We supply dispensing equipment to small assembly shops and to machine builders who set it into their own bench cells. Their operators lay glue by hand, and the beads vary. They need a benchtop gantry robot that lays glue from two syringes along a taught path, over work that one person loads from the front.

Customers change products often, so fixtures and light tool heads must swap with hand tools. Glue drips and is wiped off with solvent. Hands are near the machine all day: a stop must cut motor power and vent the syringes, and nothing may restart before a reset. Wearing parts and electronics must be replaceable on site. A stock hand pendant, about 100 x 190 x 26 mm, hangs on the machine.

| Need | Target or limit |
|---|---|
| Volume | 300 a year |
| Travel of each needle over the work | 300 x 300 mm, 100 mm vertically |
| Speed | 300 mm/s level, 200 mm/s vertical |
| Load | 10 kg of work and fixture; 2 kg at the tool mount |
| Repeatability | 0.05 mm |
| Work height under raised needles | at least 80 mm |
| Needle setting by hand | spacing 60 to 200 mm; height 5 mm up or down |
| Syringes | 30 cc barrels, 25.27 mm outside, Luer lock, 6.9 bar at most |
| Tool drop from rest when power fails | at most 5 mm |
| Openings into the drives | fingertip-safe to ISO 13857 and ISO 13854 |
| Space in use, with plugs and cord bends | 700 wide, 700 deep, 800 mm high |
| Mass | at most 50 kg, for two people to lift |
| Supply | 230 V, at most 350 W; air at 4 to 7 bar by 6 mm tube |

---

**Small forces, steady height**

A needle hardly pushes on the work, so the loads are weights and ramps. I estimate 1.3 kg moving with the table, 4.1 kg in the head and 1.6 kg in the vertical slide with its tooling. With payloads, Y moves 11.3 kg, X 7.7 kg and Z 3.6 kg. I set the ramps to 2 m/s², which reaches 300 mm/s in 0.15 s.

**The work travels, the bridge stands**

A bridge travelling over fixed work would carry columns, beam, X drive and head: about 16 kg, on rails some 435 mm apart that want a drive on each side. Moving the table takes 11.3 kg on rails 90 mm apart with one belt, so the bridge stands still.

The table is 140 mm long and 176 mm wide, and sits 40 mm ahead of its carriage. The needles then reach 95 mm behind its centre. Without that lead they would reach 55 mm and miss the last 15 mm of the table.

**Deck, columns and beam**

A 10 mm aluminium deck, 475 x 491 mm, stands on four 25 mm posts and carries the Y rails and both columns. The columns are 15 mm plate. Fixed at foot and beam, each has a sideways stiffness of 12EI/L³ = 12 x 69,000 x 34,000/304³, about 1,000 N/mm, so the head's 15 N ramp force bends the pair by under 0.01 mm. The deck's own give under their feet adds to that and is to be tested.

The beam core is also 10 mm plate. Warm steel rails on a bare plate would bow it by an estimated 0.02 mm per kelvin. Two ribs, 10 x 60 mm, make it a channel and bring that to 0.003 mm.

**Belts instead of screws**

A ball screw of 10 mm lead would need 1,800 rpm for 300 mm/s, where a stepper has lost much of its torque. A 20-tooth HTD 3M pulley moves 60 mm a turn and needs 300 rpm. At 6,400 microsteps, one step is 0.009 mm. Servos would add encoders and tuning that these loads don't call for.

| Axis | Needed | Lasting pull |
|---|---|---|
| Y | 11.3 x 2 + 10 friction = 33 N | 95 N |
| X | 7.7 x 2 + 10 = 25 N | 95 N |
| Z, at the top | 35 weight - 2 spring + 7 ramp + 5 friction = 45 N | 60 N |

At a pitch radius of 9.55 mm, 95 N is 0.91 N m from a motor that holds 1.9 N m. Belts are set to 35 N a strand. That exceeds the pull the level axes need, but on Y by only 2 N, with masses and friction estimated. Whether the short strand beside the motor stays tight is to be tested; if not, tension and shaft rating must rise. Each motor is sunk 3 mm into its plate, which brings the belt to 17 mm from the flange.

The guides are miniature 15 rails with two blocks each: two rails on Y, two on X, one on Z. Each block is rated at 4.61 kN. The X blocks see about 90 N each even with the whole head's weight placed at the needles: 75 N x 161 mm/70 mm, over two blocks.

**A head hung through an 8 mm slot**

The X carriage leaves the beam underneath, so drips can't fall into its opening. A lip on the beam face narrows the slot to 8 mm and runs in a groove across the carriage, which leaves a neck 6 mm thick and 110 mm wide. With all 7.7 kg placed at the needles, 142 mm ahead, it sees 75.5 x 142/660 = 16 MPa. The carriage's 4 mm web over the belt is weaker: 172 N at the upper rail x 54/293 = 32 MPa, or 35 MPa across its two screw holes. Even three times that at a hole's edge is far below the 240 MPa yield of 6061-T6. Notches in the end blocks and the length of the buffers keep 25 mm of room for a fingertip at each end.

**Holding the tool when power fails**

A fine screw would hold the slide by itself, but a 5 mm lead needs 2,400 rpm for 200 mm/s. I keep the belt and add a spring and a power-off brake. The spring gives 2.4 N at the top and 18 N at the bottom, against 15.6 N of slide and tooling. The brake holds 1.5 N m/9.55 mm = 157 N against 35 N. If it closes in 25 ms, free fall is at most ½ x 9.81 x 0.025² = 3.1 mm. Slowing from 0.25 m/s at (157 - 35)/3.6 = 34 m/s² adds 0.9 mm, 4.0 mm in all.

**Two syringes, set by hand**

Both holders ride on a 286 mm crossbar, each locked by a set screw in a closed groove. A slot in each saddle gives 6 mm up or down with the syringe in place. The barrel drops through a 25.5 mm ring into a funnel that seats its shoulder. A ball plunger of 8 to 14 N steadies the thin wall, where a plain screw could dent it. Once the holders are slid outward, the crossbar comes off its plate with two screws, and 16 M4 threads there take other heads.

**Plate where it must be true, sheet where it must cover**

At 300 a year, castings would need patterns and still have to be machined at every seat. Structural plates are milled from 6061-T6. Rail seats, stop pin holes and motor bore are cut in one set-up, so rail and belt agree. Covers are 1.2 mm DC01, laser-cut, folded and powder coated, with 5 mm holes for the M4 screws that hold them and 0.25 mm of play a side where they slide over other pieces. The deck skin and Y cover are 304, since glue and solvent land there. Drips reach the powder coat too, so the buyer must name the solvents and the coat be tried with them.

**Power, air and moving leads**

I buy the 24 V supply, three stepper drivers, controller, pendant, rails, motors and air parts. A connection board carries fuses and two stop relays in series; the model still shows it bare, with the circuit only listed. They cut the drivers and the valve, which vents the syringes, and only the reset button pulls them in again.

Leads climb between the left column and its cover. Those for Z run through a cable chain on the beam and enter the hood from behind. Air tubes reach the syringes through a loose coil. The regulator's range ends at 6.5 bar, below the barrels' 6.9 bar. Its maker must confirm that a 7 bar supply can't push it past 6.9 bar, or a relief valve must be added.

**Building it, and getting back in**

Pan, posts and electronics come first, then the deck, built on the bench with its Y drive and columns. The beam follows with its X drive, then the Z unit, hood, tooling and air box. The base covers follow, so the leads can be tried while the sides are open, and the pendant and its cradle come last. Later, with front cover and panel off, the electronics tray lifts over the pan's rim and draws out forward. The beam face slides out sideways to bare the X belt.

**Check against the brief**

| Target | Verdict |
|---|---|
| 300 a year | Met: no piece needs a mould or die of its own |
| Travel 300 x 300 x 100 mm | Met, with buffers 2 mm beyond each end |
| Speed | Met by the pulls above; to be tested loaded |
| 10 kg and 2 kg | Missed in the motors' shaft rating, until other motors are found; met in structure and drive pull; bearings to be tested |
| Repeatability 0.05 mm | To be tested |
| Work height 80 mm | Met: 92 mm with the needles set fully down |
| Needle setting | Met: 60 to 200 mm, and 6 mm up or down |
| Syringes | Met in fit: 25.27 mm barrels in 25.5 mm rings; pressure limit open until the regulator is confirmed |
| Drop 5 mm | 4.0 mm calculated; to be tested |
| Openings | Beam slot met; the whole machine to be tried with a test finger |
| Space | Met without a guard: 670 mm deep with work that fills the field, 613 wide with the crossbar at its right end, 689 mm high. Missed with one until it is worked out: 30 mm of depth is left for it |
| Mass 50 kg | Estimated at 40 to 44 kg without a guard, which leaves 6 kg for it and heavier motors; to be weighed with both |
| 230 V, 350 W | Met: the 7.5 A fuse limits the 24 V side to 180 W, which is 225 W from the mains even at 80% efficiency |
| Air 4 to 7 bar | Met at the filter, which takes 6 mm tube and 10 bar; regulator and venturi must be ordered for 7 bar at their inlets |
| Stop and reset | Missed in reach, as syringes set wide apart pass over the stop button; the circuit is listed, and has to be laid out on the board and tested |
| Swapping heads and fixtures, service on site | Met with hand tools |
| Pendant | Met by a cradle on the right column for the one drawn, 100 x 188 x 25 mm with a 66 mm grip; the stock one's grip is to be measured |

The model has none of the changes named below yet: it still has the present motors, Z hood and button positions, and no guard. I accept these weak spots, except where I name a change:

- The field is off-centre on the table, 205 mm ahead and 95 mm behind, so long work must be set forward. At 70 mm spacing the two needles share only 230 mm of X.
- The deck sags about 0.08 mm along its length under a loaded table: 111 x 447³/(48 x 69,000 x 39,600). Bending across its width adds to that. The sag repeats, so taught heights absorb it, but a changed load needs a new touch-off.
- Belt tension puts 70 N on motor shafts rated for 75 N at 20 mm. Starting toward the motor from close to it briefly adds some 30 N, and on Z a full payload held at the top adds over 20 N for as long as it waits there, so bearing life needs a test. Both pass even the 75 x 20/17 = 88 N that equal bending allows at the belt, so before release the motors must give way to ones allowed 70 + 45 = 115 N there, which may be longer and dearer. A longer one on Z needs a deeper hood too, as this one ends 5 mm behind the brake.
- Tensioning the Y belt means removing the table and its cover.
- Needles and table move in the open, so each installation needs its own risk assessment, and no machine may be released to an open bench until it has an interlocked guard that fits the 700 mm of depth, with all buttons moved outside it, since syringes set wide apart pass over the stop button. Each opening will cost a reset and homing.
- Work that fills the field leaves little depth: 145 ahead of the base, 495 of base and 30 of mains connector make 670 mm. The connector is angled and sends its cord along the base's back, as a straight one would take 73 mm with the cord's bend and make 713 mm. The guard has to fit into the 30 mm that remain; its form, its door and the places of the buttons are still to be worked out.

design.py (build123d, millimetres) builds the pieces and their assembly, and ends with product, the parts list, where each made piece names the folder of its shop programs. Its other words: bodies: what moves as one, the first standing still; joins: how the copies of a body hold; joints: a tree, each at 0 in the pose drawn; stops: copies that meet at the end of a range; loops: pins that close a linkage; couples: gears, screws, belts and cables; springs: their two ends; cables: drawn only; order: each copy with the way it comes from, and how far; show: about six seconds of the product at work; carries: the load of its use; yearly: how many are made in a year; spec: the ratings, loads, sizes and flows of such a product; drives: what moves each axis; tools: tool points with their payload. Part 1 of 4:

FILE: design.py
"""Benchtop three-axis glue dispensing robot with two syringes, 300 x 300 x 100 mm of travel."""
import math

from build123d import *


RIGHT, LEFT, BACK, FRONT, UP, DOWN = (1, 0, 0), (-1, 0, 0), (0, 1, 0), (0, -1, 0), (0, 0, 1), (0, 0, -1)
SIDES = (-1, 1)
CUT = Mode.SUBTRACT

# ---- Screws and their holes
PITCH = {3: 0.5, 4: 0.7, 5: 0.8, 6: 1, 10: 1.5}
CLEARANCE = {3: 3.4, 4: 4.5, 5: 5.5, 6: 6.6, 10: 11}
COUNTERBORE = {3: (6.5, 3.5), 4: (8, 4.5), 5: (10, 5.5), 6: (11, 6.5)}  # diameter, depth
CAP_HEAD = {3: (5.5, 2.5), 4: (7, 3), 5: (8.5, 4), 6: (10, 5)}  # ISO 4762: head, key
BUTTON_HEAD = {3: (5.7, 1.65, 2), 4: (7.6, 2.2, 2.5)}  # ISO 7380: head, height, key
SUNK_HEAD = 9  # ISO 10642, M4
WASHER = {3: (3.2, 7, 0.5), 4: (4.3, 9, 0.8)}  # ISO 7089: bore, outside, thickness
CLINCH = {3: (4.2, 6.3, 1.5), 4: (5.4, 7.9, 2)}  # shank, body, height
STANDOFF_D = {3: 4.2, 4: 7.1}
COVER_HOLE = 5  # for M4, with room for the scatter of bends
LEAD_IN = 0.4
PIN_PRESS, PIN_SLIP = 0.02, 0.02  # a dowel's hole is reamed so far under size in the piece that keeps it, and so far over in the other
DOWEL, DOWEL_L, DOWEL_DEPTH, DOWEL_SLOT = 5, 16, 9, 1  # the second dowel of a pair stands in a slot, so much longer than wide

# ---- Stock; sheet is bent to an inside radius of one thickness
COVER_T, PAN_T, STAINLESS_T, BRACKET_T, PLATE_T = 1.2, 1.5, 1, 3, 10
COVER_BEND = 2 * COVER_T
SEAM, RELIEF = 0.3, 1.5
COVER_PLAY = 0.25  # a side, where a cover slides over another piece: room for its powder coat and the scatter of its bends

# ---- Base: x = 0 is its middle, y = 0 its front face
BASE_HALF, BASE_DEPTH, BASE_BOTTOM, DECK_Z = 240, 495, 19, 139
SKIN_TOP, SKIRT, SKIRT_PLAY = DECK_Z + STAINLESS_T, 12, 0.2
DECK_HALF, DECK_INSET = 237.5, 2
RECESS_HALF, RECESS_TOP, RECESS_DEPTH, PANEL_HALF = 156, 71, 18, 162
PAN_HALF, PAN_FLOOR, PAN_RIM = BASE_HALF - COVER_T - COVER_PLAY, BASE_BOTTOM + PAN_T, 44
RIM_SCREW_Z = 31
FRONT_COVER_SCREWS, COLUMN_COVER_SCREWS, REAR_COVER_SCREWS = (36, 173, 306), (342, 428), (469,)  # y
PANEL_SCREWS, REAR_SCREWS = (-140, 0, 140), (-100, 100)  # x
FEET = [(s * 214, y) for s in SIDES for y in (24, BASE_DEPTH - 24)]
FOOT_D, FOOT_H, FOOT_STUD, FOOT_NUT = 36, 11, 30, 5
POST_D, POST_LENGTH = 25, DECK_Z - PLATE_T - PAN_FLOOR
POST_TOP_THREAD, POST_FOOT_THREAD = (6, 15), (10, 26)  # size, depth
ROCKER_AT, ROCKER_CUT = (-115, 46), (25, 19)
SOCKET_AT, SOCKET_CUT, SOCKET_SCREWS = (105, 43), (20, 11), 25  # DE-9
BUTTON_X, BUTTON_YS, STOP_Y, BUTTON_HOLE = 217, (52, 91, 130), 169, 16.2
BUTTON_PLATE_Y, BUTTON_PLATE, BUTTON_WINDOW, BUTTON_SCREW_PITCH = 110.5, (32, 172), (26, 143), 153
BUTTON_SCREWS = [(BUTTON_X, BUTTON_PLATE_Y + s * BUTTON_SCREW_PITCH / 2) for s in SIDES]
SKIN_SCREWS = [(x, BASE_DEPTH - 10) for x in (-200, 0, 200)]
INLET_AT, INLET_CUT, INLET_PINS = (-150, 85), (27.5, 31.5), [(-7, 3), (0, 7), (7, 3)]  # IEC 60320 C14 with fuse
CONNECTOR_OUT, CORD_AT = 30, (-36, 17)  # the angled connector's depth behind the base, and where its cord leaves: across and out from the inlet
FAN_AT, FAN_SIZE, FAN_DEPTH, FAN_PITCH = (130, 84), 60, 15, 50
TERMINAL_T, TERMINAL_L, TERMINAL_D = 0.8, 16, 4  # earth leads
PLUG_L, PLUG_AXIS = 40, 12  # mains plug
CLIP_BORE, CLIP_H, CLIP_FOOT, CLIP_SCREW = (12, 5), 7, 1.5, 11  # cable clips

# ---- Electronics tray, about its middle. With front cover and panel off, it lifts over the pan's rim and draws out between the posts
TRAY_Y, TRAY_Z, TRAY_SIZE, TRAY_RIM, TRAY_SCREW_PITCH = 230, BASE_BOTTOM + 8, (392, 330), 12, (370, 310)
TRAY_TOP = TRAY_Z + PAN_T
SUPPLY_AT, SUPPLY_SIZE, SUPPLY_PITCH = (-130, 30), (115, 215, 30), (50, 150)
SUPPLY_THREAD, SUPPLY_ACCESS = 3, 10  # its maker lets a screw in no deeper; holes in the pan for the driver
FILTER_AT, FILTER_PITCH = (-130, -130), 60
DRIVER_ATS, DRIVER_SIZE, DRIVER_PITCH = [(8, y) for y in (-110, 0, 110)], (118, 75.5, 34), 112
CONTROLLER_AT, CONTROLLER_SIZE, CONTROLLER_PITCH = (138, 68), (100, 150, 28), (80, 140)
BOARD_AT, BOARD_SIZE, BOARD_PITCH, BOARD_HOLE, BOARD_STANDOFF = (138, -85), (100, 120, 1.6), (90, 110), 3.2, 10
BOARD_PLUGS = {"supply": (-43, -40), "X power": (-43, 6), "Z power": (-43, 22), "Y power": (-43, 38), "data": (8, 52),
               "X step": (-8, 36), "Z step": (8, 36), "Y step": (24, 36), "X home": (42, 38), "Z home": (42, 23), "Y home": (42, 8),
               "buttons": (42, -9), "stop": (42, -25), "valve": (42, -39), "fan": (26, -52), "brake": (26, -20)}

# ---- What the three axes share. Each axis has a frame of its own on its rails' seat:
# u runs from the motor to the idler, v across, h up from the seat.
RAIL_W, RAIL_H, RAIL_WAIST, RAIL_PITCH, RAIL_SINK = 15, 10, 12.6, 40, 4.5  # miniature profile rail 15
RAIL_PIN, RAIL_PIN_L, RAIL_PIN_DEPTH = 3, 10, 7  # each rail is pushed against three stop pins, whose holes are reamed with its threads
BLOCK_W, BLOCK_L, BLOCK_STEEL, BLOCK_GAP, BLOCK_TOP, BLOCK_HOLES, BLOCK_THREAD = 32, 42.1, 26.7, 4, 16, (20, 25), 4
CARRIAGE_T, CARRIAGE_L, CHANNEL_HALF, CHANNEL_TOP = 12, 110, 19, 24
CARRIAGE_TOP = BLOCK_TOP + CARRIAGE_T
MOTOR_SIDE, MOTOR_PITCH, MOTOR_PILOT, MOTOR_FLANGE, MOTOR_REAR = 56.4, 47.14, 38.1, 5, 14  # NEMA 23
MOTOR_LONG, MOTOR_SHORT, SHAFT_D, SHAFT_L, SHAFT_FLAT = 76, 56, 8, 21, 3.5
BRAKE_D, BRAKE_L = 55, 32  # on the Z motor: holds 157 N without power, against 35 N of slide and payload
PILOT_BORE, MOTOR_SOCKET = MOTOR_PILOT + 0.1, MOTOR_SIDE / 2 + 5
MOTOR_POCKET, MOTOR_SUNK = MOTOR_SIDE + 1, 3  # in the back of its plate, so that the belt pulls 17 from the flange and the shaft reaches past the belt's middle
MOTOR_FACE = MOTOR_SUNK - PLATE_T
# Belts are set to 35 N a strand, by their note: 42 Hz on the free strand of X and Y, 79 Hz on Z. That is 70 N on a shaft that may carry 75 N at 20 from the flange.
BELT_PITCH, BELT_W, BELT_H, BELT_BACK, BELT_LAND, BELT_TOOTH = 3, 15, 10, 0.8, 0.38, 1.15  # HTD 3M
PULLEY_TEETH, PULLEY_FACE, PULLEY_WIDTH, PULLEY_FLANGE, HUB_D, HUB_L = 20, 16, 18, 23, 16, 6
PITCH_R = PULLEY_TEETH * BELT_PITCH / (2 * math.pi)
DEGREES_PER_MM = 360 / (PULLEY_TEETH * BELT_PITCH)
SET_SCREW_H = -PULLEY_WIDTH / 2 - HUB_L / 2
IDLER_BORE, IDLER_HUB_D, IDLER_HUB_L = 6, 8.2, PULLEY_WIDTH + 1  # the inner rings of two 686ZZ bearings, with the spacer between them
FORK_NOSE, FORK_THROAT, FORK_TAIL, FORK_HALF, FORK_CHEEK_HALF = -8, 12.5, 26.5, 17.5, 9
FORK_GAP, FORK_SUNK, FORK_EAR, FORK_TOP, FORK_RECESS = IDLER_HUB_L + 0.2, 2.5, 3, 23, (10, 1)
IDLER_PIN_D, IDLER_PIN_L, IDLER_PIN_HEAD = IDLER_BORE - PIN_SLIP, FORK_TOP + FORK_SUNK - FORK_RECESS[1], (9, 0.8)
FORK_LOCKS, FORK_SLOT, FORK_POCKET = [(19.5, s * 13) for s in SIDES], 8, (-14, 32)
ANCHOR_L, ANCHOR_T, ANCHOR_BOTTOM, HEEL_H, ANCHOR_SCREW, CLAMP_SCREW, CLAMP_SCREW_H, CLAMP_T = 33, 8, 2, 17.7, 5.5, 12, 20.5, 3.5
BUFFER_D, BUFFER_L, BUFFER_STUD, BUFFER_H, BUFFER_V = 10, 9, 6, 22, 26
OVERRUN = 2  # from each end of the working travel to its buffer
SENSOR_PITCH, SENSOR_FOOT, SENSOR_LEAD_HOLE = 19, 2.5, 5.5
FLAG_W, FLAG_FOOT, FLAG_DROP, FLAG_SCREWS = 18, 18, 10, [(s * 4.5, 13) for s in SIDES]
END_U = 216  # inner faces of the X and Y end pieces


class Slide:
    """The layout of one axis in its own frame."""

    def __init__(self, name, origin, along, normal, on, moves, rails, pin_side, rail_length, rail_middle, block_pitch, pose, travel, motor, idler, belt, anchor, sensor, flag):
        self.name, self.on, self.moves = name, on, moves
        self.frame = Plane(origin, x_dir=along, z_dir=normal).location
        self.along, self.normal, self.pose, self.carriage = along, normal, pose, self.frame * Pos(pose, 0, 0)
        self.ends = [rail_middle + s * (travel / 2 + OVERRUN) - pose for s in SIDES]
        self.rail_length, self.rails = rail_length, [(rail_middle, v) for v in rails]
        self.pins = [(rail_middle + k * (rail_length / 2 - RAIL_PITCH), v + pin_side * math.copysign((RAIL_W + RAIL_PIN) / 2, v)) for v in rails for k in (-1, 0, 1)]
        self.blocks = [(s * block_pitch / 2, v) for s in SIDES for v in rails]  # on the carriage
        self.motor, self.idler, self.sensor = (motor, belt), (idler, belt), sensor
        self.anchor = (anchor, belt - PITCH_R - BELT_BACK)  # on the carriage, at the belt's back
        self.flag = Pos(flag, sensor[1], BLOCK_TOP) * Rot(0, 0, 180 if sensor[1] > max(rails) else 0)


# ---- Y axis and table
Y_MIDDLE, Y_END_T, Y_END_HALF, Y_END_SCREW = 250, 8, 65, 55
Y_COVER_T, Y_COVER_HALF, Y_COVER_TOP, Y_COVER_SKIRT, Y_COVER_SCREW = 1.5, 68, 31.5, 10, (36, 13)
Y_COVER_END = END_U + Y_END_T + COVER_PLAY + Y_COVER_T
GUARD_H, GUARD_FOOT, GUARD_SCREWS, GUARD_SCREW_IN = 14, 14, (-180, 0, 180), 9
WING_ROOT, WING_TOP, RISER_V, RISER_T, RISER_L, RISER_SCREWS = 65, 20, 75, 10, 110, (-33, 8)
TABLE_SIZE, TABLE_H, TABLE_SCREW, TABLE_GRID, TABLE_DOWEL = (140, 176, 8), 35, 43, 25, 4
TABLE_LEAD = 40  # the table stands so far ahead of its carriage, which brings its rear edge 25 past the needles
Y = Slide("Y", (0, Y_MIDDLE, DECK_Z), FRONT, UP, "frame", "table", rails=(-45, 45), pin_side=-1, rail_length=420, rail_middle=0, block_pitch=64,
          pose=67, travel=300, motor=-180, idler=186, belt=0, anchor=3.5, sensor=(157, 22), flag=0)

# ---- Columns, about the middle of their foot, and beam
COLUMN_X, COLUMN_Y, COLUMN_T, COLUMN_COVER_HALF = 217.5, 378, 15, 62
COLUMN_HALF, COLUMN_INNER = COLUMN_COVER_HALF - COVER_T - COVER_PLAY, COLUMN_X - COLUMN_T / 2
COLUMN_FRONT, COLUMN_REAR = COLUMN_Y - COLUMN_COVER_HALF, COLUMN_Y + COLUMN_COVER_HALF
BEAM_Z, BEAM_HALF, BEAM_FRONT, BEAM_END, GOLD_EDGE = 510, 68, 284, 239, 299
BEAM_TOP, CORE_HALF, CORE_END = BEAM_Z + BEAM_HALF, BEAM_HALF - COVER_T, 238
COLUMN_H = BEAM_TOP - COVER_T - DECK_Z
COLUMN_FOOT_SCREWS, COLUMN_FOOT_DOWELS, CORE_SCREWS = (-48, -16, 16, 48), (-32, 32), (-54, -25, 25, 54)  # the core's inner screws stand outside the X fork's pocket
RIB_V, RIB_HALF, RIB_DEPTH, RIB_SCREWS = 50, COLUMN_INNER - 2, 60, range(-190, 191, 76)
COLUMN_EDGE_SCREWS, COLUMN_TOP_SCREW = (23, 285), 47
COLUMN_WINDOW_AT, COLUMN_WINDOW, DUCT, X_LEADS_Y = (25, 408), (50, 30), (226, 104), 420.5  # cable ways
END_BLOCK_H, END_BLOCK_HALF, END_BLOCK_SCREW = COLUMN_FRONT - BEAM_FRONT - COVER_T, 65, (231, 14)
BEAM_SLOT, END_BLOCK_NOTCH = (BLOCK_TOP - 1, BLOCK_TOP + 7), (16, 48)  # ISO 13857 and 13854: a slot of 8 under the beam, and 25 of room for a fingertip 20 into it
BEAM_FACE_SCREW, BEAM_TOP_SCREW, BEAM_FLOOR_SCREWS, BEAM_REAR_SCREW_V = (232, 43), 200, (-120, 120), -56
X = Slide("X", (0, COLUMN_FRONT, BEAM_Z), RIGHT, FRONT, "frame", "head", rails=(-35, 35), pin_side=1, rail_length=420, rail_middle=0, block_pitch=64,
          pose=-25, travel=300, motor=-180, idler=186, belt=0, anchor=2.5, sensor=(-157, 58), flag=0)

# ---- Head, in the Z axis's frame (u points down)
X_CARRIAGE_V, TONGUE_HALF, TONGUE_END, HEAD_SPACER_T, HEAD_SPACER_U = (-78, 60), 32, 115, 6, 76
HEAD_SCREWS, HEAD_DOWELS, HEAD_DOWEL = [(u, s * 24) for u in (86, 108) for s in SIDES], [(u, -1) for u in (86, 108)], 6
Z_SEAT_Y = COLUMN_FRONT - CARRIAGE_TOP - HEAD_SPACER_T - PLATE_T
Z = Slide("Z", (X.pose, Z_SEAT_Y, BEAM_Z), DOWN, FRONT, "head", "tooling", rails=(-13,), pin_side=1, rail_length=200, rail_middle=6, block_pitch=46,
          pose=31, travel=100, motor=-111, idler=84, belt=24, anchor=-5.5, sensor=(-106, -37), flag=-55)
HOOD_HALF, HOOD_FRONT, HOOD_STEP, HOOD_RIDGE, HOOD_REAR = 55, -54, 10.5, 53, 101  # x, then y from the Z rail's seat
HOOD_BOTTOM, HOOD_OVER_BEAM, HOOD_KNEE, HOOD_TOP, HOOD_KNEE_R = -122, 73, 144, 179, 14  # z from the beam's middle
HOOD_NOTCH, HOOD_SLOT, HOOD_SCREW_U = (32, -85), (-44, -102), (-59, 113)
BACK_PLATE_HALF, BACK_PLATE_U = HOOD_HALF - COVER_T - COVER_PLAY, (-153, 122)
Z_END_U, Z_END_T, Z_END_LOW, Z_END_SCREWS = 118, 8, 15, (-30, 47)
Z_GUARD_T, Z_GUARD_H, Z_GUARD_TOP, Z_GUARD_SCREW = 1.5, 51, 22, (10, 39)
Z_STOP_U, Z_STOP_T, Z_STOP_V, Z_STOP_SCREWS = -125, 10, (-48, -8), (-35, -21)
SLIDE_HALF, SLIDE_U, EAR_U, EAR_W, SPRING_V = 30, (-65, 167), 41, 12, -42
KEY_HOLE, KEY_HOLE_AT = 6, (50, Z.idler[1] + FORK_LOCKS[0][1])  # over the fork's inner lock screw, near the bottom of the stroke
SPRING_POST_D, SPRING_POST_NECK, SPRING_POST_L, SPRING_GROOVE = 9, 7, 11, (6.5, 9.5)
SPRING_WIRE, SPRING_D, SPRING_COILS, SPRING_FREE = 1.2, 14, 62, 98
SPRING_LENGTH = Z.pose + EAR_U - Z_STOP_U - SPRING_POST_D
TOOL_SPACER, TOOL_SPACER_U = (28, 60, 33), 153
SPACER_TOP = TOOL_SPACER_U - TOOL_SPACER[0] / 2
SPACER_REAR_PITCH, SPACER_FRONT_PITCH, SPACER_DOWELS = (14, 46), (14, 22), [(0, s * 17) for s in SIDES]
TOOL_PLATE_HALF, TOOL_PLATE_U, TOOL_PLATE_CORNER = 50, (-86, 24), 5  # u from the spacer's middle
TOOL_HOLES = [(u, s * 42) for u in (-78, -56, -41, -26, -11) for s in SIDES] + [(u, s * 28) for u in (-41, -26, -11) for s in SIDES]
BAR_SIZE, BAR_U, BAR_SCREW, BAR_DOWEL, BAR_GROOVE = (20, 286, 10), 14, 24, 38, (278, 4.4, 3)

# ---- Syringe holders: z from the crossbar's middle, y from its front face
SYRINGE_PITCH, SYRINGE_Y, HOLDER_HALF = 70, -36, 17.5
SADDLE_WEB, SADDLE_LIP, SADDLE_Z, SADDLE_TAIL, SADDLE_PLAY = 9, 9.5, (-19, 17), -45, 0.2
HOLDER_T, HOLDER_Z, HOLDER_SCREW = 8, (-86, 14), 12
HOLDER_TONGUE, HOLDER_LOCK_Z, HOLDER_SETTING = (10, 1.5), -32, 6  # each needle is set 6 up or down from behind, with its syringe in place
HOLDER_REACH = -SADDLE_WEB - HOLDER_T - SYRINGE_Y  # barrel's axis to the holder's back
RING_Z, RING_T, RING_BORE, RING_NOSE = 7, 10, 25.5, 22
PLUNGER_L, PLUNGER_BALL = 9, 2.5
FOOT_Z, FOOT_T, FOOT_BORE, FOOT_FUNNEL, FOOT_NOSE, FOOT_SCREW_Z = -80, 10, 10.2, 15, 12, -1
BARREL_D, BARREL_BORE, BARREL_L, LUER_D, LUER_L, BARREL_SHOULDER, BARREL_CONE = 25.27, 22.63, 118.36, 10, 11, 14, 6  # 30 cc, Luer lock
BARREL_TIP = FOOT_Z + FOOT_T / 2 - (FOOT_FUNNEL - BARREL_SHOULDER) / 2 - LUER_L
NEEDLE_HUB, NEEDLE_L, NEEDLE_D, NEEDLE_BORE = 12, 12.7, 1.27, 0.84  # 18 gauge, half inch

# ---- Cable chain
LINK_PITCH, LINK_H, LINK_HALF, LINK_ROOM, LINK_TURN, LINK_PIN = 24, 18, 17, 13, 36, 6
CHAIN_X, CHAIN_Y, CHAIN_LOWER, CHAIN_UPPER, CHAIN_STILL = -138, 407, 10, 5, 7
CHAIN_TONGUE, CHAIN_SCREW = 32, (26, 9)
CHAIN_ANGLES = [0] * CHAIN_LOWER + list(range(LINK_TURN, 180, LINK_TURN)) + [180] * CHAIN_UPPER
CHAIN_PINS = [(CHAIN_X + LINK_PITCH * sum(math.cos(math.radians(a)) for a in CHAIN_ANGLES[:k]), CHAIN_Y,
               BEAM_TOP + LINK_H / 2 + LINK_PITCH * sum(math.sin(math.radians(a)) for a in CHAIN_ANGLES[:k])) for k in range(len(CHAIN_ANGLES) + 1)]
SHELF_TOP = CHAIN_PINS[-1][2] - LINK_H / 2 - BEAM_Z
CHAIN_GROMMET_X, SHELF_GROMMET_AT = -188, (-31, 59)
LARGE_GROMMET, MEDIUM_GROMMET, SMALL_GROMMET = (22, 18), (18, 15), (8, 5)  # hole, bore

# ---- Air box, from its lower front corner at the column
AIR_AT, AIR_W, AIR_D, AIR_H = (-BASE_HALF, 303, 404), 78, 117, 174
GAUGE_AT, GAUGE_D, REGULATOR_AT, REGULATOR_NECK = (-39, 122), 40, (-39, 50), 30
LOOP_UNIONS, OUTLET_UNIONS, UNION_D, UNION_OUT, UNION_IN = [(-57, 55), (-57, 95)], [(-39, 64), (-25, 64)], 8, 14, 12
VENTURI_AT, AIR_INLET_AT, AIR_INLET_D, AIR_GROMMET_AT = (-26, 68), (-25, 32), 12, (-14, 37)
VALVE_AT, VALVE_PITCH, VALVE_STANDOFF, VALVE_T = (85, 89), 24, 10, 20
AIR_BACK_Y, AIR_BACK_FLANGE, AIR_SCREWS, AIR_BACK_SCREWS = (45, 112), 17, [(-10, 53), (-10, 100)], [(y, z) for y in (55, 88) for z in (30, 110)]

# ---- Pendant and cradle, from the middle of the cradle's top edge at the column
CRADLE_AT, CRADLE_HALF, CRADLE_OUT, CRADLE_H, CRADLE_LIP, CRADLE_SCREWS = (BASE_HALF, 363, 463), 35, 32, 43, 11, [(-15, -22), (15, -22)]
PENDANT_X, PENDANT_TOP, PENDANT_BOTTOM, PENDANT_HEAD, PENDANT_GRIP, PENDANT_CABLE = (4, 12, 29), 97, -91, 50, 33, 6

Y_FROM_BASE = Y.frame.inverse()
TABLE = Y.carriage * Pos(TABLE_LEAD, 0)
HEAD = Pos(X.pose, Z_SEAT_Y, BEAM_Z)
TRAY, AIR, CRADLE = Pos(0, TRAY_Y, TRAY_Z), Pos(AIR_AT), Pos(CRADLE_AT)
COLUMNS = {s: Pos(s * COLUMN_X, COLUMN_Y, DECK_Z) for s in SIDES}


# ======== Places of holes: a spot's z points out of the face, toward the screw's head

def spot(x, y, z, way=UP):
    return Plane((x, y, z), x_dir=BACK if way[0] else RIGHT, z_dir=way).location


def spots(points, z, way=UP):
    return [spot(x, y, z, way) for x, y in points]


def within(frame, places):
    return [frame * place for place in places]


def sunk(places, depth):
    return [place * Pos(0, 0, -depth) for place in places]


def behind(places, depth):
    """The same holes, seen from the far side of a wall."""
    return [place * Rot(180, 0, 0) for place in sunk(places, depth)]


def around(centres, offsets):
    return [(x + dx, y + dy) for x, y in centres for dx, dy in offsets]


def corners(pitch_x, pitch_y, centre=(0, 0)):
    return around([centre], [(a * pitch_x / 2, b * pitch_y / 2) for a in SIDES for b in SIDES])


def pair(pitch, centre=(0, 0)):
    return around([centre], [(s * pitch / 2, 0) for s in SIDES])


def rail_holes(length):
    count = (length - 12) // RAIL_PITCH + 1
    return [((k - (count - 1) / 2) * RAIL_PITCH, 0) for k in range(count)]


def clip_screws(clips):
    return [clip * Pos(CLIP_SCREW, 0) for clip in clips]


def rim_spots(ys, sides=SIDES):
    return [spot(s * BASE_HALF, y, RIM_SCREW_Z, (s, 0, 0)) for s in sides for y in ys]


PANEL_SPOTS = [spot(x, RECESS_DEPTH, RIM_SCREW_Z, FRONT) for x in PANEL_SCREWS]
BACK_SPOTS = [spot(x, BASE_DEPTH, RIM_SCREW_Z, BACK) for x in REAR_SCREWS]
REAR_SPOTS = rim_spots(REAR_COVER_SCREWS) + BACK_SPOTS
PAN_NUTS = behind(sunk(rim_spots(FRONT_COVER_SCREWS + COLUMN_COVER_SCREWS + REAR_COVER_SCREWS), COVER_PLAY) + PANEL_SPOTS + BACK_SPOTS, COVER_T + PAN_T)
FAN_SPOTS = [spot(x, BASE_DEPTH, z, BACK) for x, z in corners(FAN_PITCH, FAN_PITCH, FAN_AT)]
# Each earth lead has a stud of its own in the pan; the metal under each terminal is masked from paint and anodising
PAN_EARTHS = {**{to: Pos(-170 + 22 * k, 410, PAN_FLOOR) * Rot(0, 0, 90) for k, to in enumerate(("beam", "inlet", "supply", "deck", "rear cover"))},
              "front cover": Pos(-222, 56, PAN_FLOOR) * Rot(0, 0, 90), "front panel": Pos(-175, 48, PAN_FLOOR)}
EARTHS = {"rear cover": spot(-100, BASE_DEPTH - COVER_T, 60, FRONT), "front cover": spot(COVER_T - BASE_HALF, 90, 80, RIGHT), "front panel": spot(-100, 9, RECESS_TOP + COVER_T),
          "deck": spot(-110, 465, DECK_Z - PLATE_T, DOWN), "beam": X.frame * spot(-120, -14, -PLATE_T, DOWN)}
DECK_CLIPS = spots([(INLET_AT[0], y) for y in (150, 300)], DECK_Z - PLATE_T, DOWN)
COLUMN_CLIPS = [spot(-COLUMN_T / 2, CHAIN_Y - COLUMN_Y, 355, LEFT) * Rot(0, 0, 180), spot(-COLUMN_T / 2, X_LEADS_Y - COLUMN_Y, 340, LEFT)]
SHELF_CLIP = spot(SHELF_GROMMET_AT[0], 90, SHELF_TOP)
SUPPLY_SPOTS = spots(corners(*SUPPLY_PITCH, SUPPLY_AT), 0, DOWN)
TRAY_NUTS = around(DRIVER_ATS, pair(DRIVER_PITCH)) + corners(*CONTROLLER_PITCH, CONTROLLER_AT) + pair(FILTER_PITCH, FILTER_AT)
Y_END_SPOTS = spots(corners(2 * END_U + Y_END_T, 2 * Y_END_SCREW), -PLATE_T, DOWN)
Y_COVER_SPOTS = [spot(u, v, Y_COVER_SCREW[1], RIGHT if u > 0 else LEFT) for u, v in corners(2 * Y_COVER_END, 2 * Y_COVER_SCREW[0])]
GUARD_POINTS = [(u, s * (Y_COVER_HALF - GUARD_SCREW_IN)) for u in GUARD_SCREWS for s in SIDES]
RISER_SPOTS = spots([(TABLE_LEAD + u, s * RISER_V) for u in RISER_SCREWS for s in SIDES], BLOCK_TOP, DOWN)
COLUMN_FOOT_SPOTS = [spot(s * COLUMN_X, COLUMN_Y + y, DECK_Z - PLATE_T, DOWN) for s in SIDES for y in COLUMN_FOOT_SCREWS]
COLUMN_DOWEL_SPOTS = spots([(0, y) for y in COLUMN_FOOT_DOWELS], 0, DOWN) + [spot(0, PLATE_T - COLUMN_COVER_HALF, BEAM_Z - DECK_Z, FRONT)]
COLUMN_COVER_SPOTS = [spot(0, s * COLUMN_COVER_HALF, z, (0, s, 0)) for s in SIDES for z in COLUMN_EDGE_SCREWS] + [spot(0, COLUMN_TOP_SCREW, COLUMN_H + COVER_T)]
CORE_SPOTS = spots([(s * COLUMN_X, v) for s in SIDES for v in CORE_SCREWS], 0)
RIB_SPOTS = spots([(u, s * RIB_V) for u in RIB_SCREWS for s in SIDES], 0)
X_TENSION_SPOT = X.frame * spot(BASE_HALF, X.idler[1], BELT_H, RIGHT)  # a plugged hole for the key
BEAM_FACE_SPOTS = spots(corners(2 * BEAM_FACE_SCREW[0], 2 * BEAM_FACE_SCREW[1]), END_BLOCK_H + COVER_T)
BEAM_TOP_SPOTS = [spot(s * BEAM_TOP_SCREW, BEAM_HALF, -PLATE_T / 2, BACK) for s in SIDES]
BEAM_FLOOR_SPOTS = [spot(u, -BEAM_HALF, -PLATE_T / 2, FRONT) for u in BEAM_FLOOR_SCREWS]
BEAM_REAR_SPOTS = [spot(u, BEAM_REAR_SCREW_V, -2 * COLUMN_COVER_HALF, DOWN) for u in BEAM_FLOOR_SCREWS]
CHAIN_FOOT_SPOTS = [spot(CHAIN_X - CHAIN_SCREW[0], CHAIN_Y + s * CHAIN_SCREW[1], BEAM_TOP) for s in SIDES]
CHAIN_GROMMET = spot(CHAIN_GROMMET_X, CHAIN_Y, BEAM_TOP)
SHELF_SPOTS = [spot(CHAIN_PINS[-1][0] - CHAIN_SCREW[0] - X.pose, CHAIN_Y - Z_SEAT_Y + s * CHAIN_SCREW[1], SHELF_TOP) for s in SIDES]
HOOD_SPOTS = [spot(u, s * HOOD_HALF, -PLATE_T / 2, (0, s, 0)) for s in SIDES for u in HOOD_SCREW_U]
Z_GUARD_SPOTS = [spot(SPACER_TOP, s * Z_GUARD_SCREW[0], Z_GUARD_SCREW[1], LEFT) for s in SIDES]
AIR_BOX_SPOTS = spots(AIR_SCREWS, AIR_H) + spots(AIR_SCREWS, 0, DOWN)
AIR_BACK_SPOTS = [spot(-COVER_T, y, z, LEFT) for y, z in AIR_BACK_SCREWS]
UNION_SPOTS = spots(LOOP_UNIONS, AIR_H) + spots(OUTLET_UNIONS, 0, DOWN)
VALVE_SPOTS = [spot(-AIR_W, y, z, RIGHT) for y, z in pair(VALVE_PITCH, VALVE_AT)]
COLUMN_GROMMET = spot(-BASE_HALF, AIR_AT[1] + AIR_GROMMET_AT[1], 240, LEFT)
CRADLE_SPOTS = [spot(COVER_T, y, z, RIGHT) for y, z in CRADLE_SCREWS]
HOLDER_SPOTS = [spot(s * HOLDER_SCREW, 0, z, BACK) for s in SIDES for z in (RING_Z, FOOT_Z)]


# ======== Features; each works on the BuildPart that is open

def block(xs, ys, zs, mode=Mode.ADD):
    with Locations((sum(xs) / 2, sum(ys) / 2, sum(zs) / 2)):
        Box(abs(xs[1] - xs[0]), abs(ys[1] - ys[0]), abs(zs[1] - zs[0]), mode=mode)


def both(half, middle=0):
    return middle - half, middle + half


def rod(d, span, places=(Location(),), mode=Mode.ADD):
    """A cylinder along the z of each place."""
    with Locations(*sunk(places, -sum(span) / 2)):
        Cylinder(d / 2, abs(span[1] - span[0]), mode=mode)


def hexagon(flats, span, places=(Location(),), mode=Mode.ADD):
    with BuildSketch(*[Plane(place) for place in sunk(places, -min(span))]) as sketch:
        RegularPolygon(flats / 2, 6, major_radius=False)
    extrude(sketch.sketch, abs(span[1] - span[0]), mode=mode)


def pad(size, radius, span, places=(Location(),), mode=Mode.ADD):
    """A rounded rectangle along the z of each place; with the full radius, a slot."""
    with BuildSketch(*[Plane(place) for place in sunk(places, -min(span))]) as sketch:
        if 2 * radius < min(size):
            RectangleRounded(*size, radius)
        else:
            SlotOverall(max(size), min(size), rotation=90 * (size[1] > size[0]))
    extrude(sketch.sketch, abs(span[1] - span[0]), mode=mode)


def outline(plane, points):
    """A polygon; a third number rounds that corner."""
    with BuildSketch(plane) as sketch:
        turn = sum(a[0] * b[1] - a[1] * b[0] for a, b in zip(points, points[1:] + points[:1]))
        Polygon(*[p[:2] for p in (points if turn > 0 else points[::-1])], align=None)
        for x, y, radius in (p for p in points if len(p) == 3):
            fillet(sketch.vertices().sort_by_distance((x, y, 0))[0], radius)
    return sketch.sketch


def prism(axis, points, span, mode=Mode.ADD):
    """An outline in the two other coordinates, extruded along x, y or z."""
    plane = {"x": Plane.YZ.offset(min(span)), "y": Plane.XZ.offset(-max(span)), "z": Plane.XY.offset(min(span))}[axis]
    extrude(outline(plane, points), abs(span[1] - span[0]), dir=plane.z_dir, mode=mode)


def mirrored(half):
    """An outline from its half on the positive side of the first coordinate."""
    return half + [(-p[0], *p[1:]) for p in half[::-1] if p[0]]


def turned(points, mode=Mode.ADD):
    """An outline of (radius, z), revolved about z."""
    revolve(outline(Plane.XZ, points), Axis.Z, mode=mode)


def folded(axis, line, span, t=COVER_T):
    """Sheet folded to one side along its outside line; a third number is that bend's own inside radius."""
    points = [Vector(*p[:2]) for p in line]
    runs = [(b - a).normalized() for a, b in zip(points, points[1:])]
    hand = math.copysign(1, runs[0].cross(runs[1]).Z)
    inward = [Vector(-run.Y, run.X) * hand for run in runs]
    outer, inner = [], []
    for k, point in enumerate(points):
        before, after = inward[max(k - 1, 0)], inward[min(k, len(runs) - 1)]
        inside = point + (before + after) * (t / (1 + before.dot(after)))
        radius, bend = (*line[k], t)[2], 0 < k < len(runs)
        outer.append((point.X, point.Y, radius + t)[:2 + bend])
        inner.append((inside.X, inside.Y, radius)[:2 + bend])
    prism(axis, outer + inner[::-1], span)


def drilled(places, d, depth):
    rod(d, (-depth, 0), places, CUT)


def tapped(places, size, depth, blind=False):
    """A thread at its major diameter; a blind one is drilled three pitches deeper."""
    drilled(places, size, depth)
    if blind:
        drilled(places, size - PITCH[size], depth + 3 * PITCH[size])


def coned(places, d, mouth):
    with Locations(*places):
        Cone(d / 2, mouth / 2, (mouth - d) / 2, align=(Align.CENTER, Align.CENTER, Align.MAX), mode=CUT)


def reamed(places, d, depth, blind=False):
    """With a lead-in; a blind one is drilled a little deeper."""
    drilled(places, d, depth)
    coned(places, d, d + 2 * LEAD_IN)
    if blind:
        drilled(places, round(d - 0.2, 1), depth + 0.5)


def dowel_seats(places, d, depth):
    """For two dowels: a reamed hole that locates, and a short slot toward it that only clocks."""
    hole, slot = places
    reamed([hole], d + PIN_SLIP, depth)
    toward = Plane(slot.position, x_dir=hole.position - slot.position, z_dir=slot.z_axis.direction).location
    pad((d + DOWEL_SLOT, d + PIN_SLIP), d, (-depth, 0), [toward], CUT)


def counterbored(places, size, depth):
    drilled(places, CLEARANCE[size], depth)
    drilled(places, *COUNTERBORE[size])


def countersunk(places, depth):
    drilled(places, CLEARANCE[4], depth)
    coned(places, CLEARANCE[4], SUNK_HEAD)


def axis_seat(axis):
    """What an axis needs in its plate: threads for rails, motor, fork and switch, the rails' stop pins, the pilot bore and the pockets of motor and fork."""
    tapped(spots(around(axis.rails, rail_holes(axis.rail_length)) + pair(SENSOR_PITCH, axis.sensor) + around([axis.idler], FORK_LOCKS), 0), 3, PLATE_T)
    tapped(spots(corners(MOTOR_PITCH, MOTOR_PITCH, axis.motor), 0), 4, PLATE_T)
    reamed(spots(axis.pins, 0), RAIL_PIN - PIN_PRESS, RAIL_PIN_DEPTH, blind=True)
    pad((MOTOR_POCKET, MOTOR_POCKET), 5.5, (-PLATE_T, MOTOR_FACE), [Pos(*axis.motor)], CUT)
    reamed(spots([axis.motor], MOTOR_FACE, DOWN), PILOT_BORE, PLATE_T)
    drilled(spots([axis.sensor], 0), SENSOR_LEAD_HOLE, PLATE_T)
    pad((FORK_POCKET[1] - FORK_POCKET[0], 2 * FORK_HALF + 0.3), 3.5, (-FORK_SUNK, 0), [Pos(axis.idler[0] + sum(FORK_POCKET) / 2, axis.idler[1])], CUT)


def block_spots(axis):
    return spots(around(axis.blocks, corners(*BLOCK_HOLES)), CARRIAGE_TOP)


def anchor_spots(axis):
    return spots(pair(2 * ANCHOR_SCREW, (axis.anchor[0], axis.anchor[1] - ANCHOR_T / 2)), CARRIAGE_TOP)


def carriage_holes(axis):
    """Holes for the guide blocks, the belt anchor and the home flag."""
    counterbored(block_spots(axis), 3, CARRIAGE_T)
    countersunk(anchor_spots(axis), CARRIAGE_T)
    tapped(within(axis.flag, spots(FLAG_SCREWS, 0, DOWN)), 3, CARRIAGE_T)


# ======== Base

def make_base_pan():
    rear, tab = BASE_DEPTH - COVER_T, RECESS_DEPTH + COVER_T
    with BuildPart() as pan:
        folded("y", mirrored([(PAN_HALF, PAN_RIM), (PAN_HALF, BASE_BOTTOM)]), (4, rear - 5), PAN_T)
        block(both(PANEL_HALF + 1), (0, tab + 5), (0, PAN_RIM), CUT)
        folded("x", [(rear - 20, BASE_BOTTOM), (rear, BASE_BOTTOM), (rear, PAN_RIM)], both(PAN_HALF - 5), PAN_T)
        for x in PANEL_SCREWS:
            folded("x", [(tab + 20, BASE_BOTTOM), (tab, BASE_BOTTOM), (tab, PAN_RIM)], both(10, x), PAN_T)
        drilled(PAN_NUTS, CLINCH[4][0], PAN_T)
        drilled(spots(corners(*TRAY_SCREW_PITCH, (0, TRAY_Y)), PAN_FLOOR), STANDOFF_D[4], PAN_T)
        drilled(spots(FEET, PAN_FLOOR), CLEARANCE[10], PAN_T)
        drilled(list(PAN_EARTHS.values()), 4, PAN_T)
        drilled(within(Pos(0, TRAY_Y, BASE_BOTTOM), SUPPLY_SPOTS), SUPPLY_ACCESS, PAN_T)
        pad((4, 24), 2, (-PAN_T, 0), spots([(12 * k, 48) for k in range(-10, 11)], PAN_FLOOR), CUT)  # cooling air comes in here
    return pan.part


def make_base_post():
    with BuildPart() as post:
        rod(POST_D, (0, POST_LENGTH))
        chamfer(post.edges().filter_by(GeomType.CIRCLE), LEAD_IN)
        tapped([spot(0, 0, POST_LENGTH)], *POST_TOP_THREAD, blind=True)
        tapped([spot(0, 0, 0, DOWN)], *POST_FOOT_THREAD, blind=True)
    return post.part


def make_electronics_tray():
    with BuildPart() as tray:
        folded("y", mirrored([(TRAY_SIZE[0] / 2, TRAY_RIM), (TRAY_SIZE[0] / 2, 0)]), both(TRAY_SIZE[1] / 2), PAN_T)
        drilled(spots(corners(*TRAY_SCREW_PITCH) + corners(*SUPPLY_PITCH, SUPPLY_AT), PAN_T), COVER_HOLE, PAN_T)
        drilled(spots(TRAY_NUTS, PAN_T), CLINCH[4][0], PAN_T)
        drilled(spots(corners(*BOARD_PITCH, BOARD_AT), PAN_T), STANDOFF_D[3], PAN_T)
    return tray.part


def make_connection_board():
    with BuildPart() as board:
        block(both(BOARD_SIZE[0] / 2), both(BOARD_SIZE[1] / 2), (0, BOARD_SIZE[2]))
        drilled(spots(corners(*BOARD_PITCH), BOARD_SIZE[2]), BOARD_HOLE, BOARD_SIZE[2])
    return board.part


def make_front_cover():
    with BuildPart() as cover:
        folded("z", mirrored([(BASE_HALF, COLUMN_FRONT - SEAM), (BASE_HALF, 0)]), (BASE_BOTTOM, DECK_Z - COVER_T))
        block(both(RECESS_HALF + COVER_BEND + 1), (0, COVER_T), (0, RECESS_TOP), CUT)
        for s in SIDES:  # the recess's cheeks
            folded("z", [(s * (RECESS_HALF + 15), 0), (s * RECESS_HALF, 0), (s * RECESS_HALF, RECESS_DEPTH - SEAM)], (BASE_BOTTOM, RECESS_TOP - RELIEF))
        drilled(rim_spots(FRONT_COVER_SCREWS), COVER_HOLE, COVER_T)
        drilled([EARTHS["front cover"]], 4, COVER_T)
    return cover.part


def make_rear_cover():
    start, top = COLUMN_REAR + SEAM, DECK_Z + COVER_T
    with BuildPart() as cover:
        folded("z", mirrored([(BASE_HALF, start), (BASE_HALF, BASE_DEPTH)]), (BASE_BOTTOM, DECK_Z - 2))
        for s in SIDES:  # shoulders behind the columns
            folded("y", [(s * BASE_HALF, top - 15), (s * BASE_HALF, top), (s * COLUMN_INNER, top)], (start, BASE_DEPTH - COVER_BEND - 1))
        drilled(REAR_SPOTS, COVER_HOLE, COVER_T)
        drilled(FAN_SPOTS, CLEARANCE[4], COVER_T)
        drilled([EARTHS["rear cover"]], 4, COVER_T)
        block(both(INLET_CUT[0] / 2, INLET_AT[0]), both(COVER_T, BASE_DEPTH), both(INLET_CUT[1] / 2, INLET_AT[1]), CUT)
        for x in range(-21, 22, 7):  # fan grille
            pad((4, round(2 * math.sqrt(28 ** 2 - x ** 2))), 2, (-COVER_T, 0), [spot(FAN_AT[0] + x, BASE_DEPTH, FAN_AT[1], BACK)], CUT)
    return cover.part


def make_front_panel():
    rear, top = RECESS_DEPTH + COVER_T, RECESS_TOP + COVER_T
    with BuildPart() as panel:
        folded("x", [(rear, BASE_BOTTOM), (rear, top), (COVER_T + 2 * SEAM, top)], both(PANEL_HALF))
        drilled(PANEL_SPOTS, COVER_HOLE, COVER_T)
        drilled([EARTHS["front panel"]], 4, COVER_T)
        for (x, z), (w, h) in ((ROCKER_AT, ROCKER_CUT), (SOCKET_AT, SOCKET_CUT)):
            block(both(w / 2, x), (RECESS_DEPTH, rear), both(h / 2, z), CUT)
        drilled([spot(x, RECESS_DEPTH, z, FRONT) for x, z in pair(SOCKET_SCREWS, SOCKET_AT)], 3.1, COVER_T)
    return panel.part


def make_deck_plate():
    """In the Y axis's frame."""
    with BuildPart() as deck:
        prism("z", [(u, v, 3) for u, v in ((Y_MIDDLE - DECK_INSET, -DECK_HALF), (Y_MIDDLE - DECK_INSET, DECK_HALF),
              (Y_MIDDLE - BASE_DEPTH + DECK_INSET, DECK_HALF), (Y_MIDDLE - BASE_DEPTH + DECK_INSET, -DECK_HALF))], (-PLATE_T, 0))
        pad((DUCT[1], 40), 6, (-PLATE_T, 0), [Pos(Y_MIDDLE - COLUMN_Y, -DUCT[0] - 20)], CUT)  # way up the left column
        pad(BUTTON_WINDOW, 6, (-PLATE_T, 0), [Y_FROM_BASE * Pos(BUTTON_X, BUTTON_PLATE_Y, DECK_Z)], CUT)
        axis_seat(Y)
        counterbored(within(Y_FROM_BASE, spots(FEET, DECK_Z)), 6, PLATE_T)
        drilled(within(Y_FROM_BASE, COLUMN_FOOT_SPOTS), CLEARANCE[6], PLATE_T)
        for column in COLUMNS.values():
            dowel_seats(within(Y_FROM_BASE * column, behind(COLUMN_DOWEL_SPOTS[:2], 0)), DOWEL, PLATE_T)
        drilled(Y_END_SPOTS, CLEARANCE[4], PLATE_T)
        tapped(within(Y_FROM_BASE, spots(BUTTON_SCREWS + SKIN_SCREWS, DECK_Z)) + spots(GUARD_POINTS, 0), 3, PLATE_T)
        tapped(within(Y_FROM_BASE, clip_screws(DECK_CLIPS)), 3, PLATE_T)
        tapped([Y_FROM_BASE * EARTHS["deck"]], 4, PLATE_T)
    return deck.part


def make_deck_skin():
    t = STAINLESS_T
    side, front, hem = BASE_HALF + SKIRT_PLAY + t, -SKIRT_PLAY - t, t - SKIRT
    with BuildPart() as skin:
        folded("y", mirrored([(side, hem), (side, t)]), (front + 2.5 * t, COLUMN_FRONT - SEAM), t)
        folded("x", [(front, hem), (front, t), (20, t)], both(side - 2.5 * t), t)
        block(both(side), (front, front + t), (hem, -1.5 * t))  # the front skirt closes the corners
        for s in SIDES:
            block((s * side, s * (side - t)), (front + t + 2 * SEAM, 10), (hem, -1.5 * t))
        block(both(COLUMN_INNER - SEAM), (COLUMN_FRONT - 10, BASE_DEPTH), (0, t))
        block(both(Y_COVER_HALF + SEAM), both(END_U + Y_END_T + SEAM, Y_MIDDLE), (0, t), CUT)
        pad(BUTTON_WINDOW, 6, (0, t), [Pos(BUTTON_X, BUTTON_PLATE_Y)], CUT)
        drilled(spots(BUTTON_SCREWS + SKIN_SCREWS, t), CLEARANCE[3] + 0.2, t)
    return skin.part


def make_button_plate():
    with BuildPart() as plate:
        pad(BUTTON_PLATE, 14, (0, COVER_T))
        drilled(spots([(0, y - BUTTON_PLATE_Y) for y in (*BUTTON_YS, STOP_Y)], COVER_T), BUTTON_HOLE, COVER_T)
        drilled(spots([(0, s * BUTTON_SCREW_PITCH / 2) for s in SIDES], COVER_T), CLEARANCE[3], COVER_T)
    return plate.part


# ======== Pieces of all three axes

def make_idler_fork():
    """About the idler's pin."""
    with BuildPart() as fork:
        prism("x", mirrored([(FORK_HALF, -FORK_SUNK), (FORK_HALF, FORK_EAR), (FORK_CHEEK_HALF, FORK_EAR), (FORK_CHEEK_HALF, FORK_TOP)]), (FORK_NOSE, FORK_TAIL))
        block((FORK_NOSE, FORK_THROAT), both(FORK_HALF), both(FORK_GAP / 2, BELT_H), CUT)
        reamed([spot(0, 0, FORK_TOP)], IDLER_BORE, FORK_TOP + FORK_SUNK)
        drilled([spot(0, 0, -FORK_SUNK, DOWN)], *FORK_RECESS)
        tapped([spot(FORK_TAIL, 0, BELT_H, RIGHT)], 4, FORK_TAIL - FORK_THROAT)
        pad((FORK_SLOT, CLEARANCE[3]), CLEARANCE[3] / 2, (-FORK_SUNK, FORK_EAR), spots(FORK_LOCKS, 0), CUT)
    return fork.part


def make_idler_pin():
    """Slides in from below, so that no force goes through the bearings; the floor of the fork's pocket keeps its head in the recess."""
    r, (head, t) = IDLER_PIN_D / 2, IDLER_PIN_HEAD
    with BuildPart() as pin:
        turned([(0, -t), (head / 2, -t), (head / 2, 0), (r, 0), (r, IDLER_PIN_L - LEAD_IN), (r - LEAD_IN, IDLER_PIN_L), (0, IDLER_PIN_L)])
    return pin.part


def make_belt_anchor():
    """The belt's back lies on y = 0; the clamp plate seats on the heel above it."""
    heel = BELT_BACK + BELT_LAND
    with BuildPart() as anchor:
        prism("x", [(-ANCHOR_T, ANCHOR_BOTTOM), (0, ANCHOR_BOTTOM), (0, HEEL_H), (heel, HEEL_H), (heel, CHANNEL_TOP), (-ANCHOR_T, CHANNEL_TOP)], both(ANCHOR_L / 2))
        tapped(spots(pair(2 * ANCHOR_SCREW, (0, -ANCHOR_T / 2)), CHANNEL_TOP), 4, 10, blind=True)
        tapped([spot(s * CLAMP_SCREW, heel, CLAMP_SCREW_H, BACK) for s in SIDES], 3, ANCHOR_T + heel)
    return anchor.part


def make_home_flag():
    with BuildPart() as flag:
        folded("x", [(-STAINLESS_T / 2, -FLAG_DROP), (-STAINLESS_T / 2, 0), (FLAG_FOOT, 0)], both(FLAG_W / 2), STAINLESS_T)
        drilled(spots(FLAG_SCREWS, 0), CLEARANCE[3], STAINLESS_T)
    return flag.part


# ======== Y axis

def make_y_end_plate():
    """Its inner face lies on x = 0."""
    with BuildPart() as plate:
        block((0, Y_END_T), both(Y_END_HALF), (0, CARRIAGE_TOP))
        tapped([spot(Y_END_T / 2, s * Y_END_SCREW, 0, DOWN) for s in SIDES], 4, 12, blind=True)
        tapped([spot(Y_END_T, s * Y_COVER_SCREW[0], Y_COVER_SCREW[1], RIGHT) for s in SIDES] + [spot(Y_END_T, BUFFER_V, BUFFER_H, RIGHT)], 4, Y_END_T)
        counterbored([spot(Y_END_T, 0, BELT_H, RIGHT)], 4, Y_END_T)
    return plate.part


def make_y_carriage():
    edge = RISER_V + RISER_T / 2
    with BuildPart() as carriage:
        prism("x", mirrored([(CHANNEL_HALF, CHANNEL_TOP), (CHANNEL_HALF, BLOCK_TOP), (edge, BLOCK_TOP), (edge, WING_TOP), (WING_ROOT, WING_TOP), (WING_ROOT, CARRIAGE_TOP)]), both(CARRIAGE_L / 2))
        for s in SIDES:  # the wings end with the risers
            tail, wings = -CARRIAGE_L, TABLE_LEAD - RISER_L / 2
            prism("z", [(tail, s * WING_ROOT), (wings, s * WING_ROOT, 5.5), (wings, s * (edge + 1)), (tail, s * (edge + 1))], (BLOCK_TOP, WING_TOP), CUT)
        carriage_holes(Y)
        countersunk(RISER_SPOTS, WING_TOP - BLOCK_TOP)
    return carriage.part


def make_table_riser():
    """Ahead of the carriage's wing, its heel comes down to the wing's underside."""
    height, heel = TABLE_H - WING_TOP, BLOCK_TOP - WING_TOP
    with BuildPart() as riser:
        block(both(RISER_L / 2), both(RISER_T / 2), (0, height))
        block((CARRIAGE_L / 2 - TABLE_LEAD + SEAM, RISER_L / 2), both(RISER_T / 2), (heel, 0))
        tapped(spots([(u, 0) for u in RISER_SCREWS], height), 4, height)
        tapped(spots(pair(2 * TABLE_SCREW), height), 5, height - heel)
        reamed([spot(0, 0, height)], TABLE_DOWEL - PIN_PRESS, height)
    return riser.part

def make_table():
    length, width, t = TABLE_SIZE
    with BuildPart() as table:
        pad((length, width), 1.5, (0, t))
        counterbored(spots(corners(2 * TABLE_SCREW, 2 * RISER_V), t), 5, t)
        dowel_seats([spot(0, s * RISER_V, 0, DOWN) for s in SIDES], TABLE_DOWEL, t)
        tapped(within(Pos(0, 0, t), GridLocations(2 * TABLE_GRID, TABLE_GRID, 3, 5).local_locations), 4, t)  # for fixtures
    return table.part


def make_y_cover():
    t, hem = Y_COVER_T, STAINLESS_T + 0.5
    with BuildPart() as cover:
        folded("x", mirrored([(Y_COVER_HALF, Y_COVER_TOP - Y_COVER_SKIRT), (Y_COVER_HALF, Y_COVER_TOP)]), both(Y_COVER_END - 2.5 * t), t)
        folded("y", mirrored([(Y_COVER_END, hem), (Y_COVER_END, Y_COVER_TOP)]), both(Y_COVER_HALF - 2.5 * t), t)
        for s in SIDES:  # the ends close the corners
            block((s * Y_COVER_END, s * (Y_COVER_END - t)), both(Y_COVER_HALF), (hem, Y_COVER_TOP - 2.5 * t))
        drilled(Y_COVER_SPOTS, COVER_HOLE, t)
    return cover.part


def make_y_guard():
    with BuildPart() as guard:
        folded("x", [(0, GUARD_H), (0, 0), (-GUARD_FOOT, 0)], both(END_U - 0.5), STAINLESS_T)
        drilled(spots([(u, -GUARD_SCREW_IN) for u in GUARD_SCREWS], STAINLESS_T), CLEARANCE[3] + 0.2, STAINLESS_T)
    return guard.part


# ======== Bridge

def make_column():
    seat, middle = PLATE_T - COLUMN_COVER_HALF, BEAM_Z - DECK_Z
    step = middle - CORE_HALF - 6
    with BuildPart() as column:
        prism("x", [(-COLUMN_HALF, 0), (COLUMN_HALF, 0), (COLUMN_HALF, COLUMN_H), (seat, COLUMN_H), (seat, step, 5.5), (-COLUMN_HALF, step)], both(COLUMN_T / 2))
        pad(COLUMN_WINDOW, 8, both(COLUMN_T / 2), [spot(0, *COLUMN_WINDOW_AT, RIGHT)], CUT)
        tapped([spot(0, y, 0, DOWN) for y in COLUMN_FOOT_SCREWS], 6, 17, blind=True)
        tapped([spot(0, seat, middle + v, FRONT) for v in CORE_SCREWS], 6, 15, blind=True)
        reamed(COLUMN_DOWEL_SPOTS, DOWEL - PIN_PRESS, DOWEL_DEPTH, blind=True)
        tapped(sunk(COLUMN_COVER_SPOTS, COVER_T), 4, 8, blind=True)
        tapped(clip_screws(COLUMN_CLIPS), 3, 8, blind=True)
    return column.part


def column_cover(side, nuts, hole, hole_d):
    """Covers the column's outside from the base's lower edge to the top of the beam, and leaves a duct for cables."""
    outer, inner, top = side * (BASE_HALF - COLUMN_X), -side * COLUMN_T / 2, COLUMN_H + COVER_T
    wall, under_beam, nose = (outer, outer - side * COVER_T), BEAM_Z - BEAM_HALF - DECK_Z, GOLD_EDGE - COLUMN_Y
    foot, flat, local = COVER_T + SEAM, COLUMN_COVER_HALF - COVER_BEND - 1, COLUMNS[side].inverse()
    with BuildPart() as cover:
        block(wall, both(flat), (-1, top - COVER_BEND))
        block(wall, both(COLUMN_COVER_HALF), (BASE_BOTTOM - DECK_Z, foot - RELIEF))
        block(wall, (nose, 0), (under_beam, top - COVER_BEND))
        for s, end in ((-1, under_beam - RELIEF), (1, top - COVER_BEND - 1)):
            folded("z", [(outer, 0), (outer, s * COLUMN_COVER_HALF), (inner, s * COLUMN_COVER_HALF)], (foot, end))
        folded("y", [(outer, top - 20), (outer, top), (inner, top)], (nose, flat))
        drilled(COLUMN_COVER_SPOTS + within(local, rim_spots(COLUMN_COVER_SCREWS, [side])), COVER_HOLE, COVER_T)
        drilled(within(local, sunk(nuts, COVER_T)), CLINCH[4][0], COVER_T)
        drilled([local * hole], hole_d, COVER_T)
    return cover.part


def make_left_column_cover():
    return column_cover(-1, within(AIR, AIR_BACK_SPOTS), COLUMN_GROMMET, SMALL_GROMMET[0])


def make_right_column_cover():
    return column_cover(1, within(CRADLE, CRADLE_SPOTS), X_TENSION_SPOT, KEY_HOLE)


def make_beam_core():
    with BuildPart() as core:
        block(both(CORE_END), both(CORE_HALF), (-PLATE_T, 0))
        axis_seat(X)
        counterbored(CORE_SPOTS, 6, PLATE_T)
        counterbored(RIB_SPOTS, 5, PLATE_T)
        dowel_seats(spots(pair(2 * COLUMN_X), -PLATE_T, DOWN), DOWEL, PLATE_T)
        tapped(spots(corners(2 * END_BLOCK_SCREW[0], 2 * END_BLOCK_SCREW[1]), 0) + [X.frame.inverse() * EARTHS["beam"]], 4, PLATE_T)
        tapped(sunk(BEAM_TOP_SPOTS + BEAM_FLOOR_SPOTS, COVER_T), 4, 8, blind=True)
    return core.part


def make_beam_rib():
    """Two of them make the core a channel, which its steel rails bow by only 0.003 a kelvin as the motor warms it."""
    with BuildPart() as rib:
        block(both(RIB_HALF), both(PLATE_T / 2), (-RIB_DEPTH, 0))
        tapped(spots([(u, 0) for u in RIB_SCREWS], 0), 5, 10, blind=True)
    return rib.part


def make_beam_end_block():
    """Its inner face lies on x = 0; its outer edge is the gold strip at the beam's end."""
    t, (notch, nose) = CORE_END - END_U, END_BLOCK_NOTCH
    half = [(0, nose), (notch, nose, 5.5), (notch, END_BLOCK_HALF), (t, END_BLOCK_HALF)]
    with BuildPart() as end:
        prism("z", half + [(p[0], -p[1], *p[2:]) for p in half[::-1]], (0, END_BLOCK_H))
        counterbored([spot(END_BLOCK_SCREW[0] - END_U, s * END_BLOCK_SCREW[1], END_BLOCK_H) for s in SIDES], 4, END_BLOCK_H)
        tapped([spot(BEAM_FACE_SCREW[0] - END_U, s * BEAM_FACE_SCREW[1], END_BLOCK_H) for s in SIDES] + [spot(0, BUFFER_V, BUFFER_H, LEFT)], 4, 8, blind=True)
        drilled([spot(t, 0, BELT_H, RIGHT)], CLEARANCE[4], t)  # tension screw
        drilled([spot(t, 0, BELT_H, RIGHT)], COUNTERBORE[4][0], t - Y_END_T + COUNTERBORE[4][1])
    return end.part


def make_beam_face():
    """In the X axis's frame; it slides out sideways behind the head and lays the X belt open."""
    front = END_BLOCK_H + COVER_T
    with BuildPart() as face:
        folded("x", [(-BEAM_HALF, BEAM_SLOT[1]), (-BEAM_HALF, front), (BEAM_HALF, front), (BEAM_HALF, COLUMN_FRONT - GOLD_EDGE + 2 * SEAM)], both(BEAM_END))
        drilled(BEAM_FACE_SPOTS, COVER_HOLE, COVER_T)
    return face.part
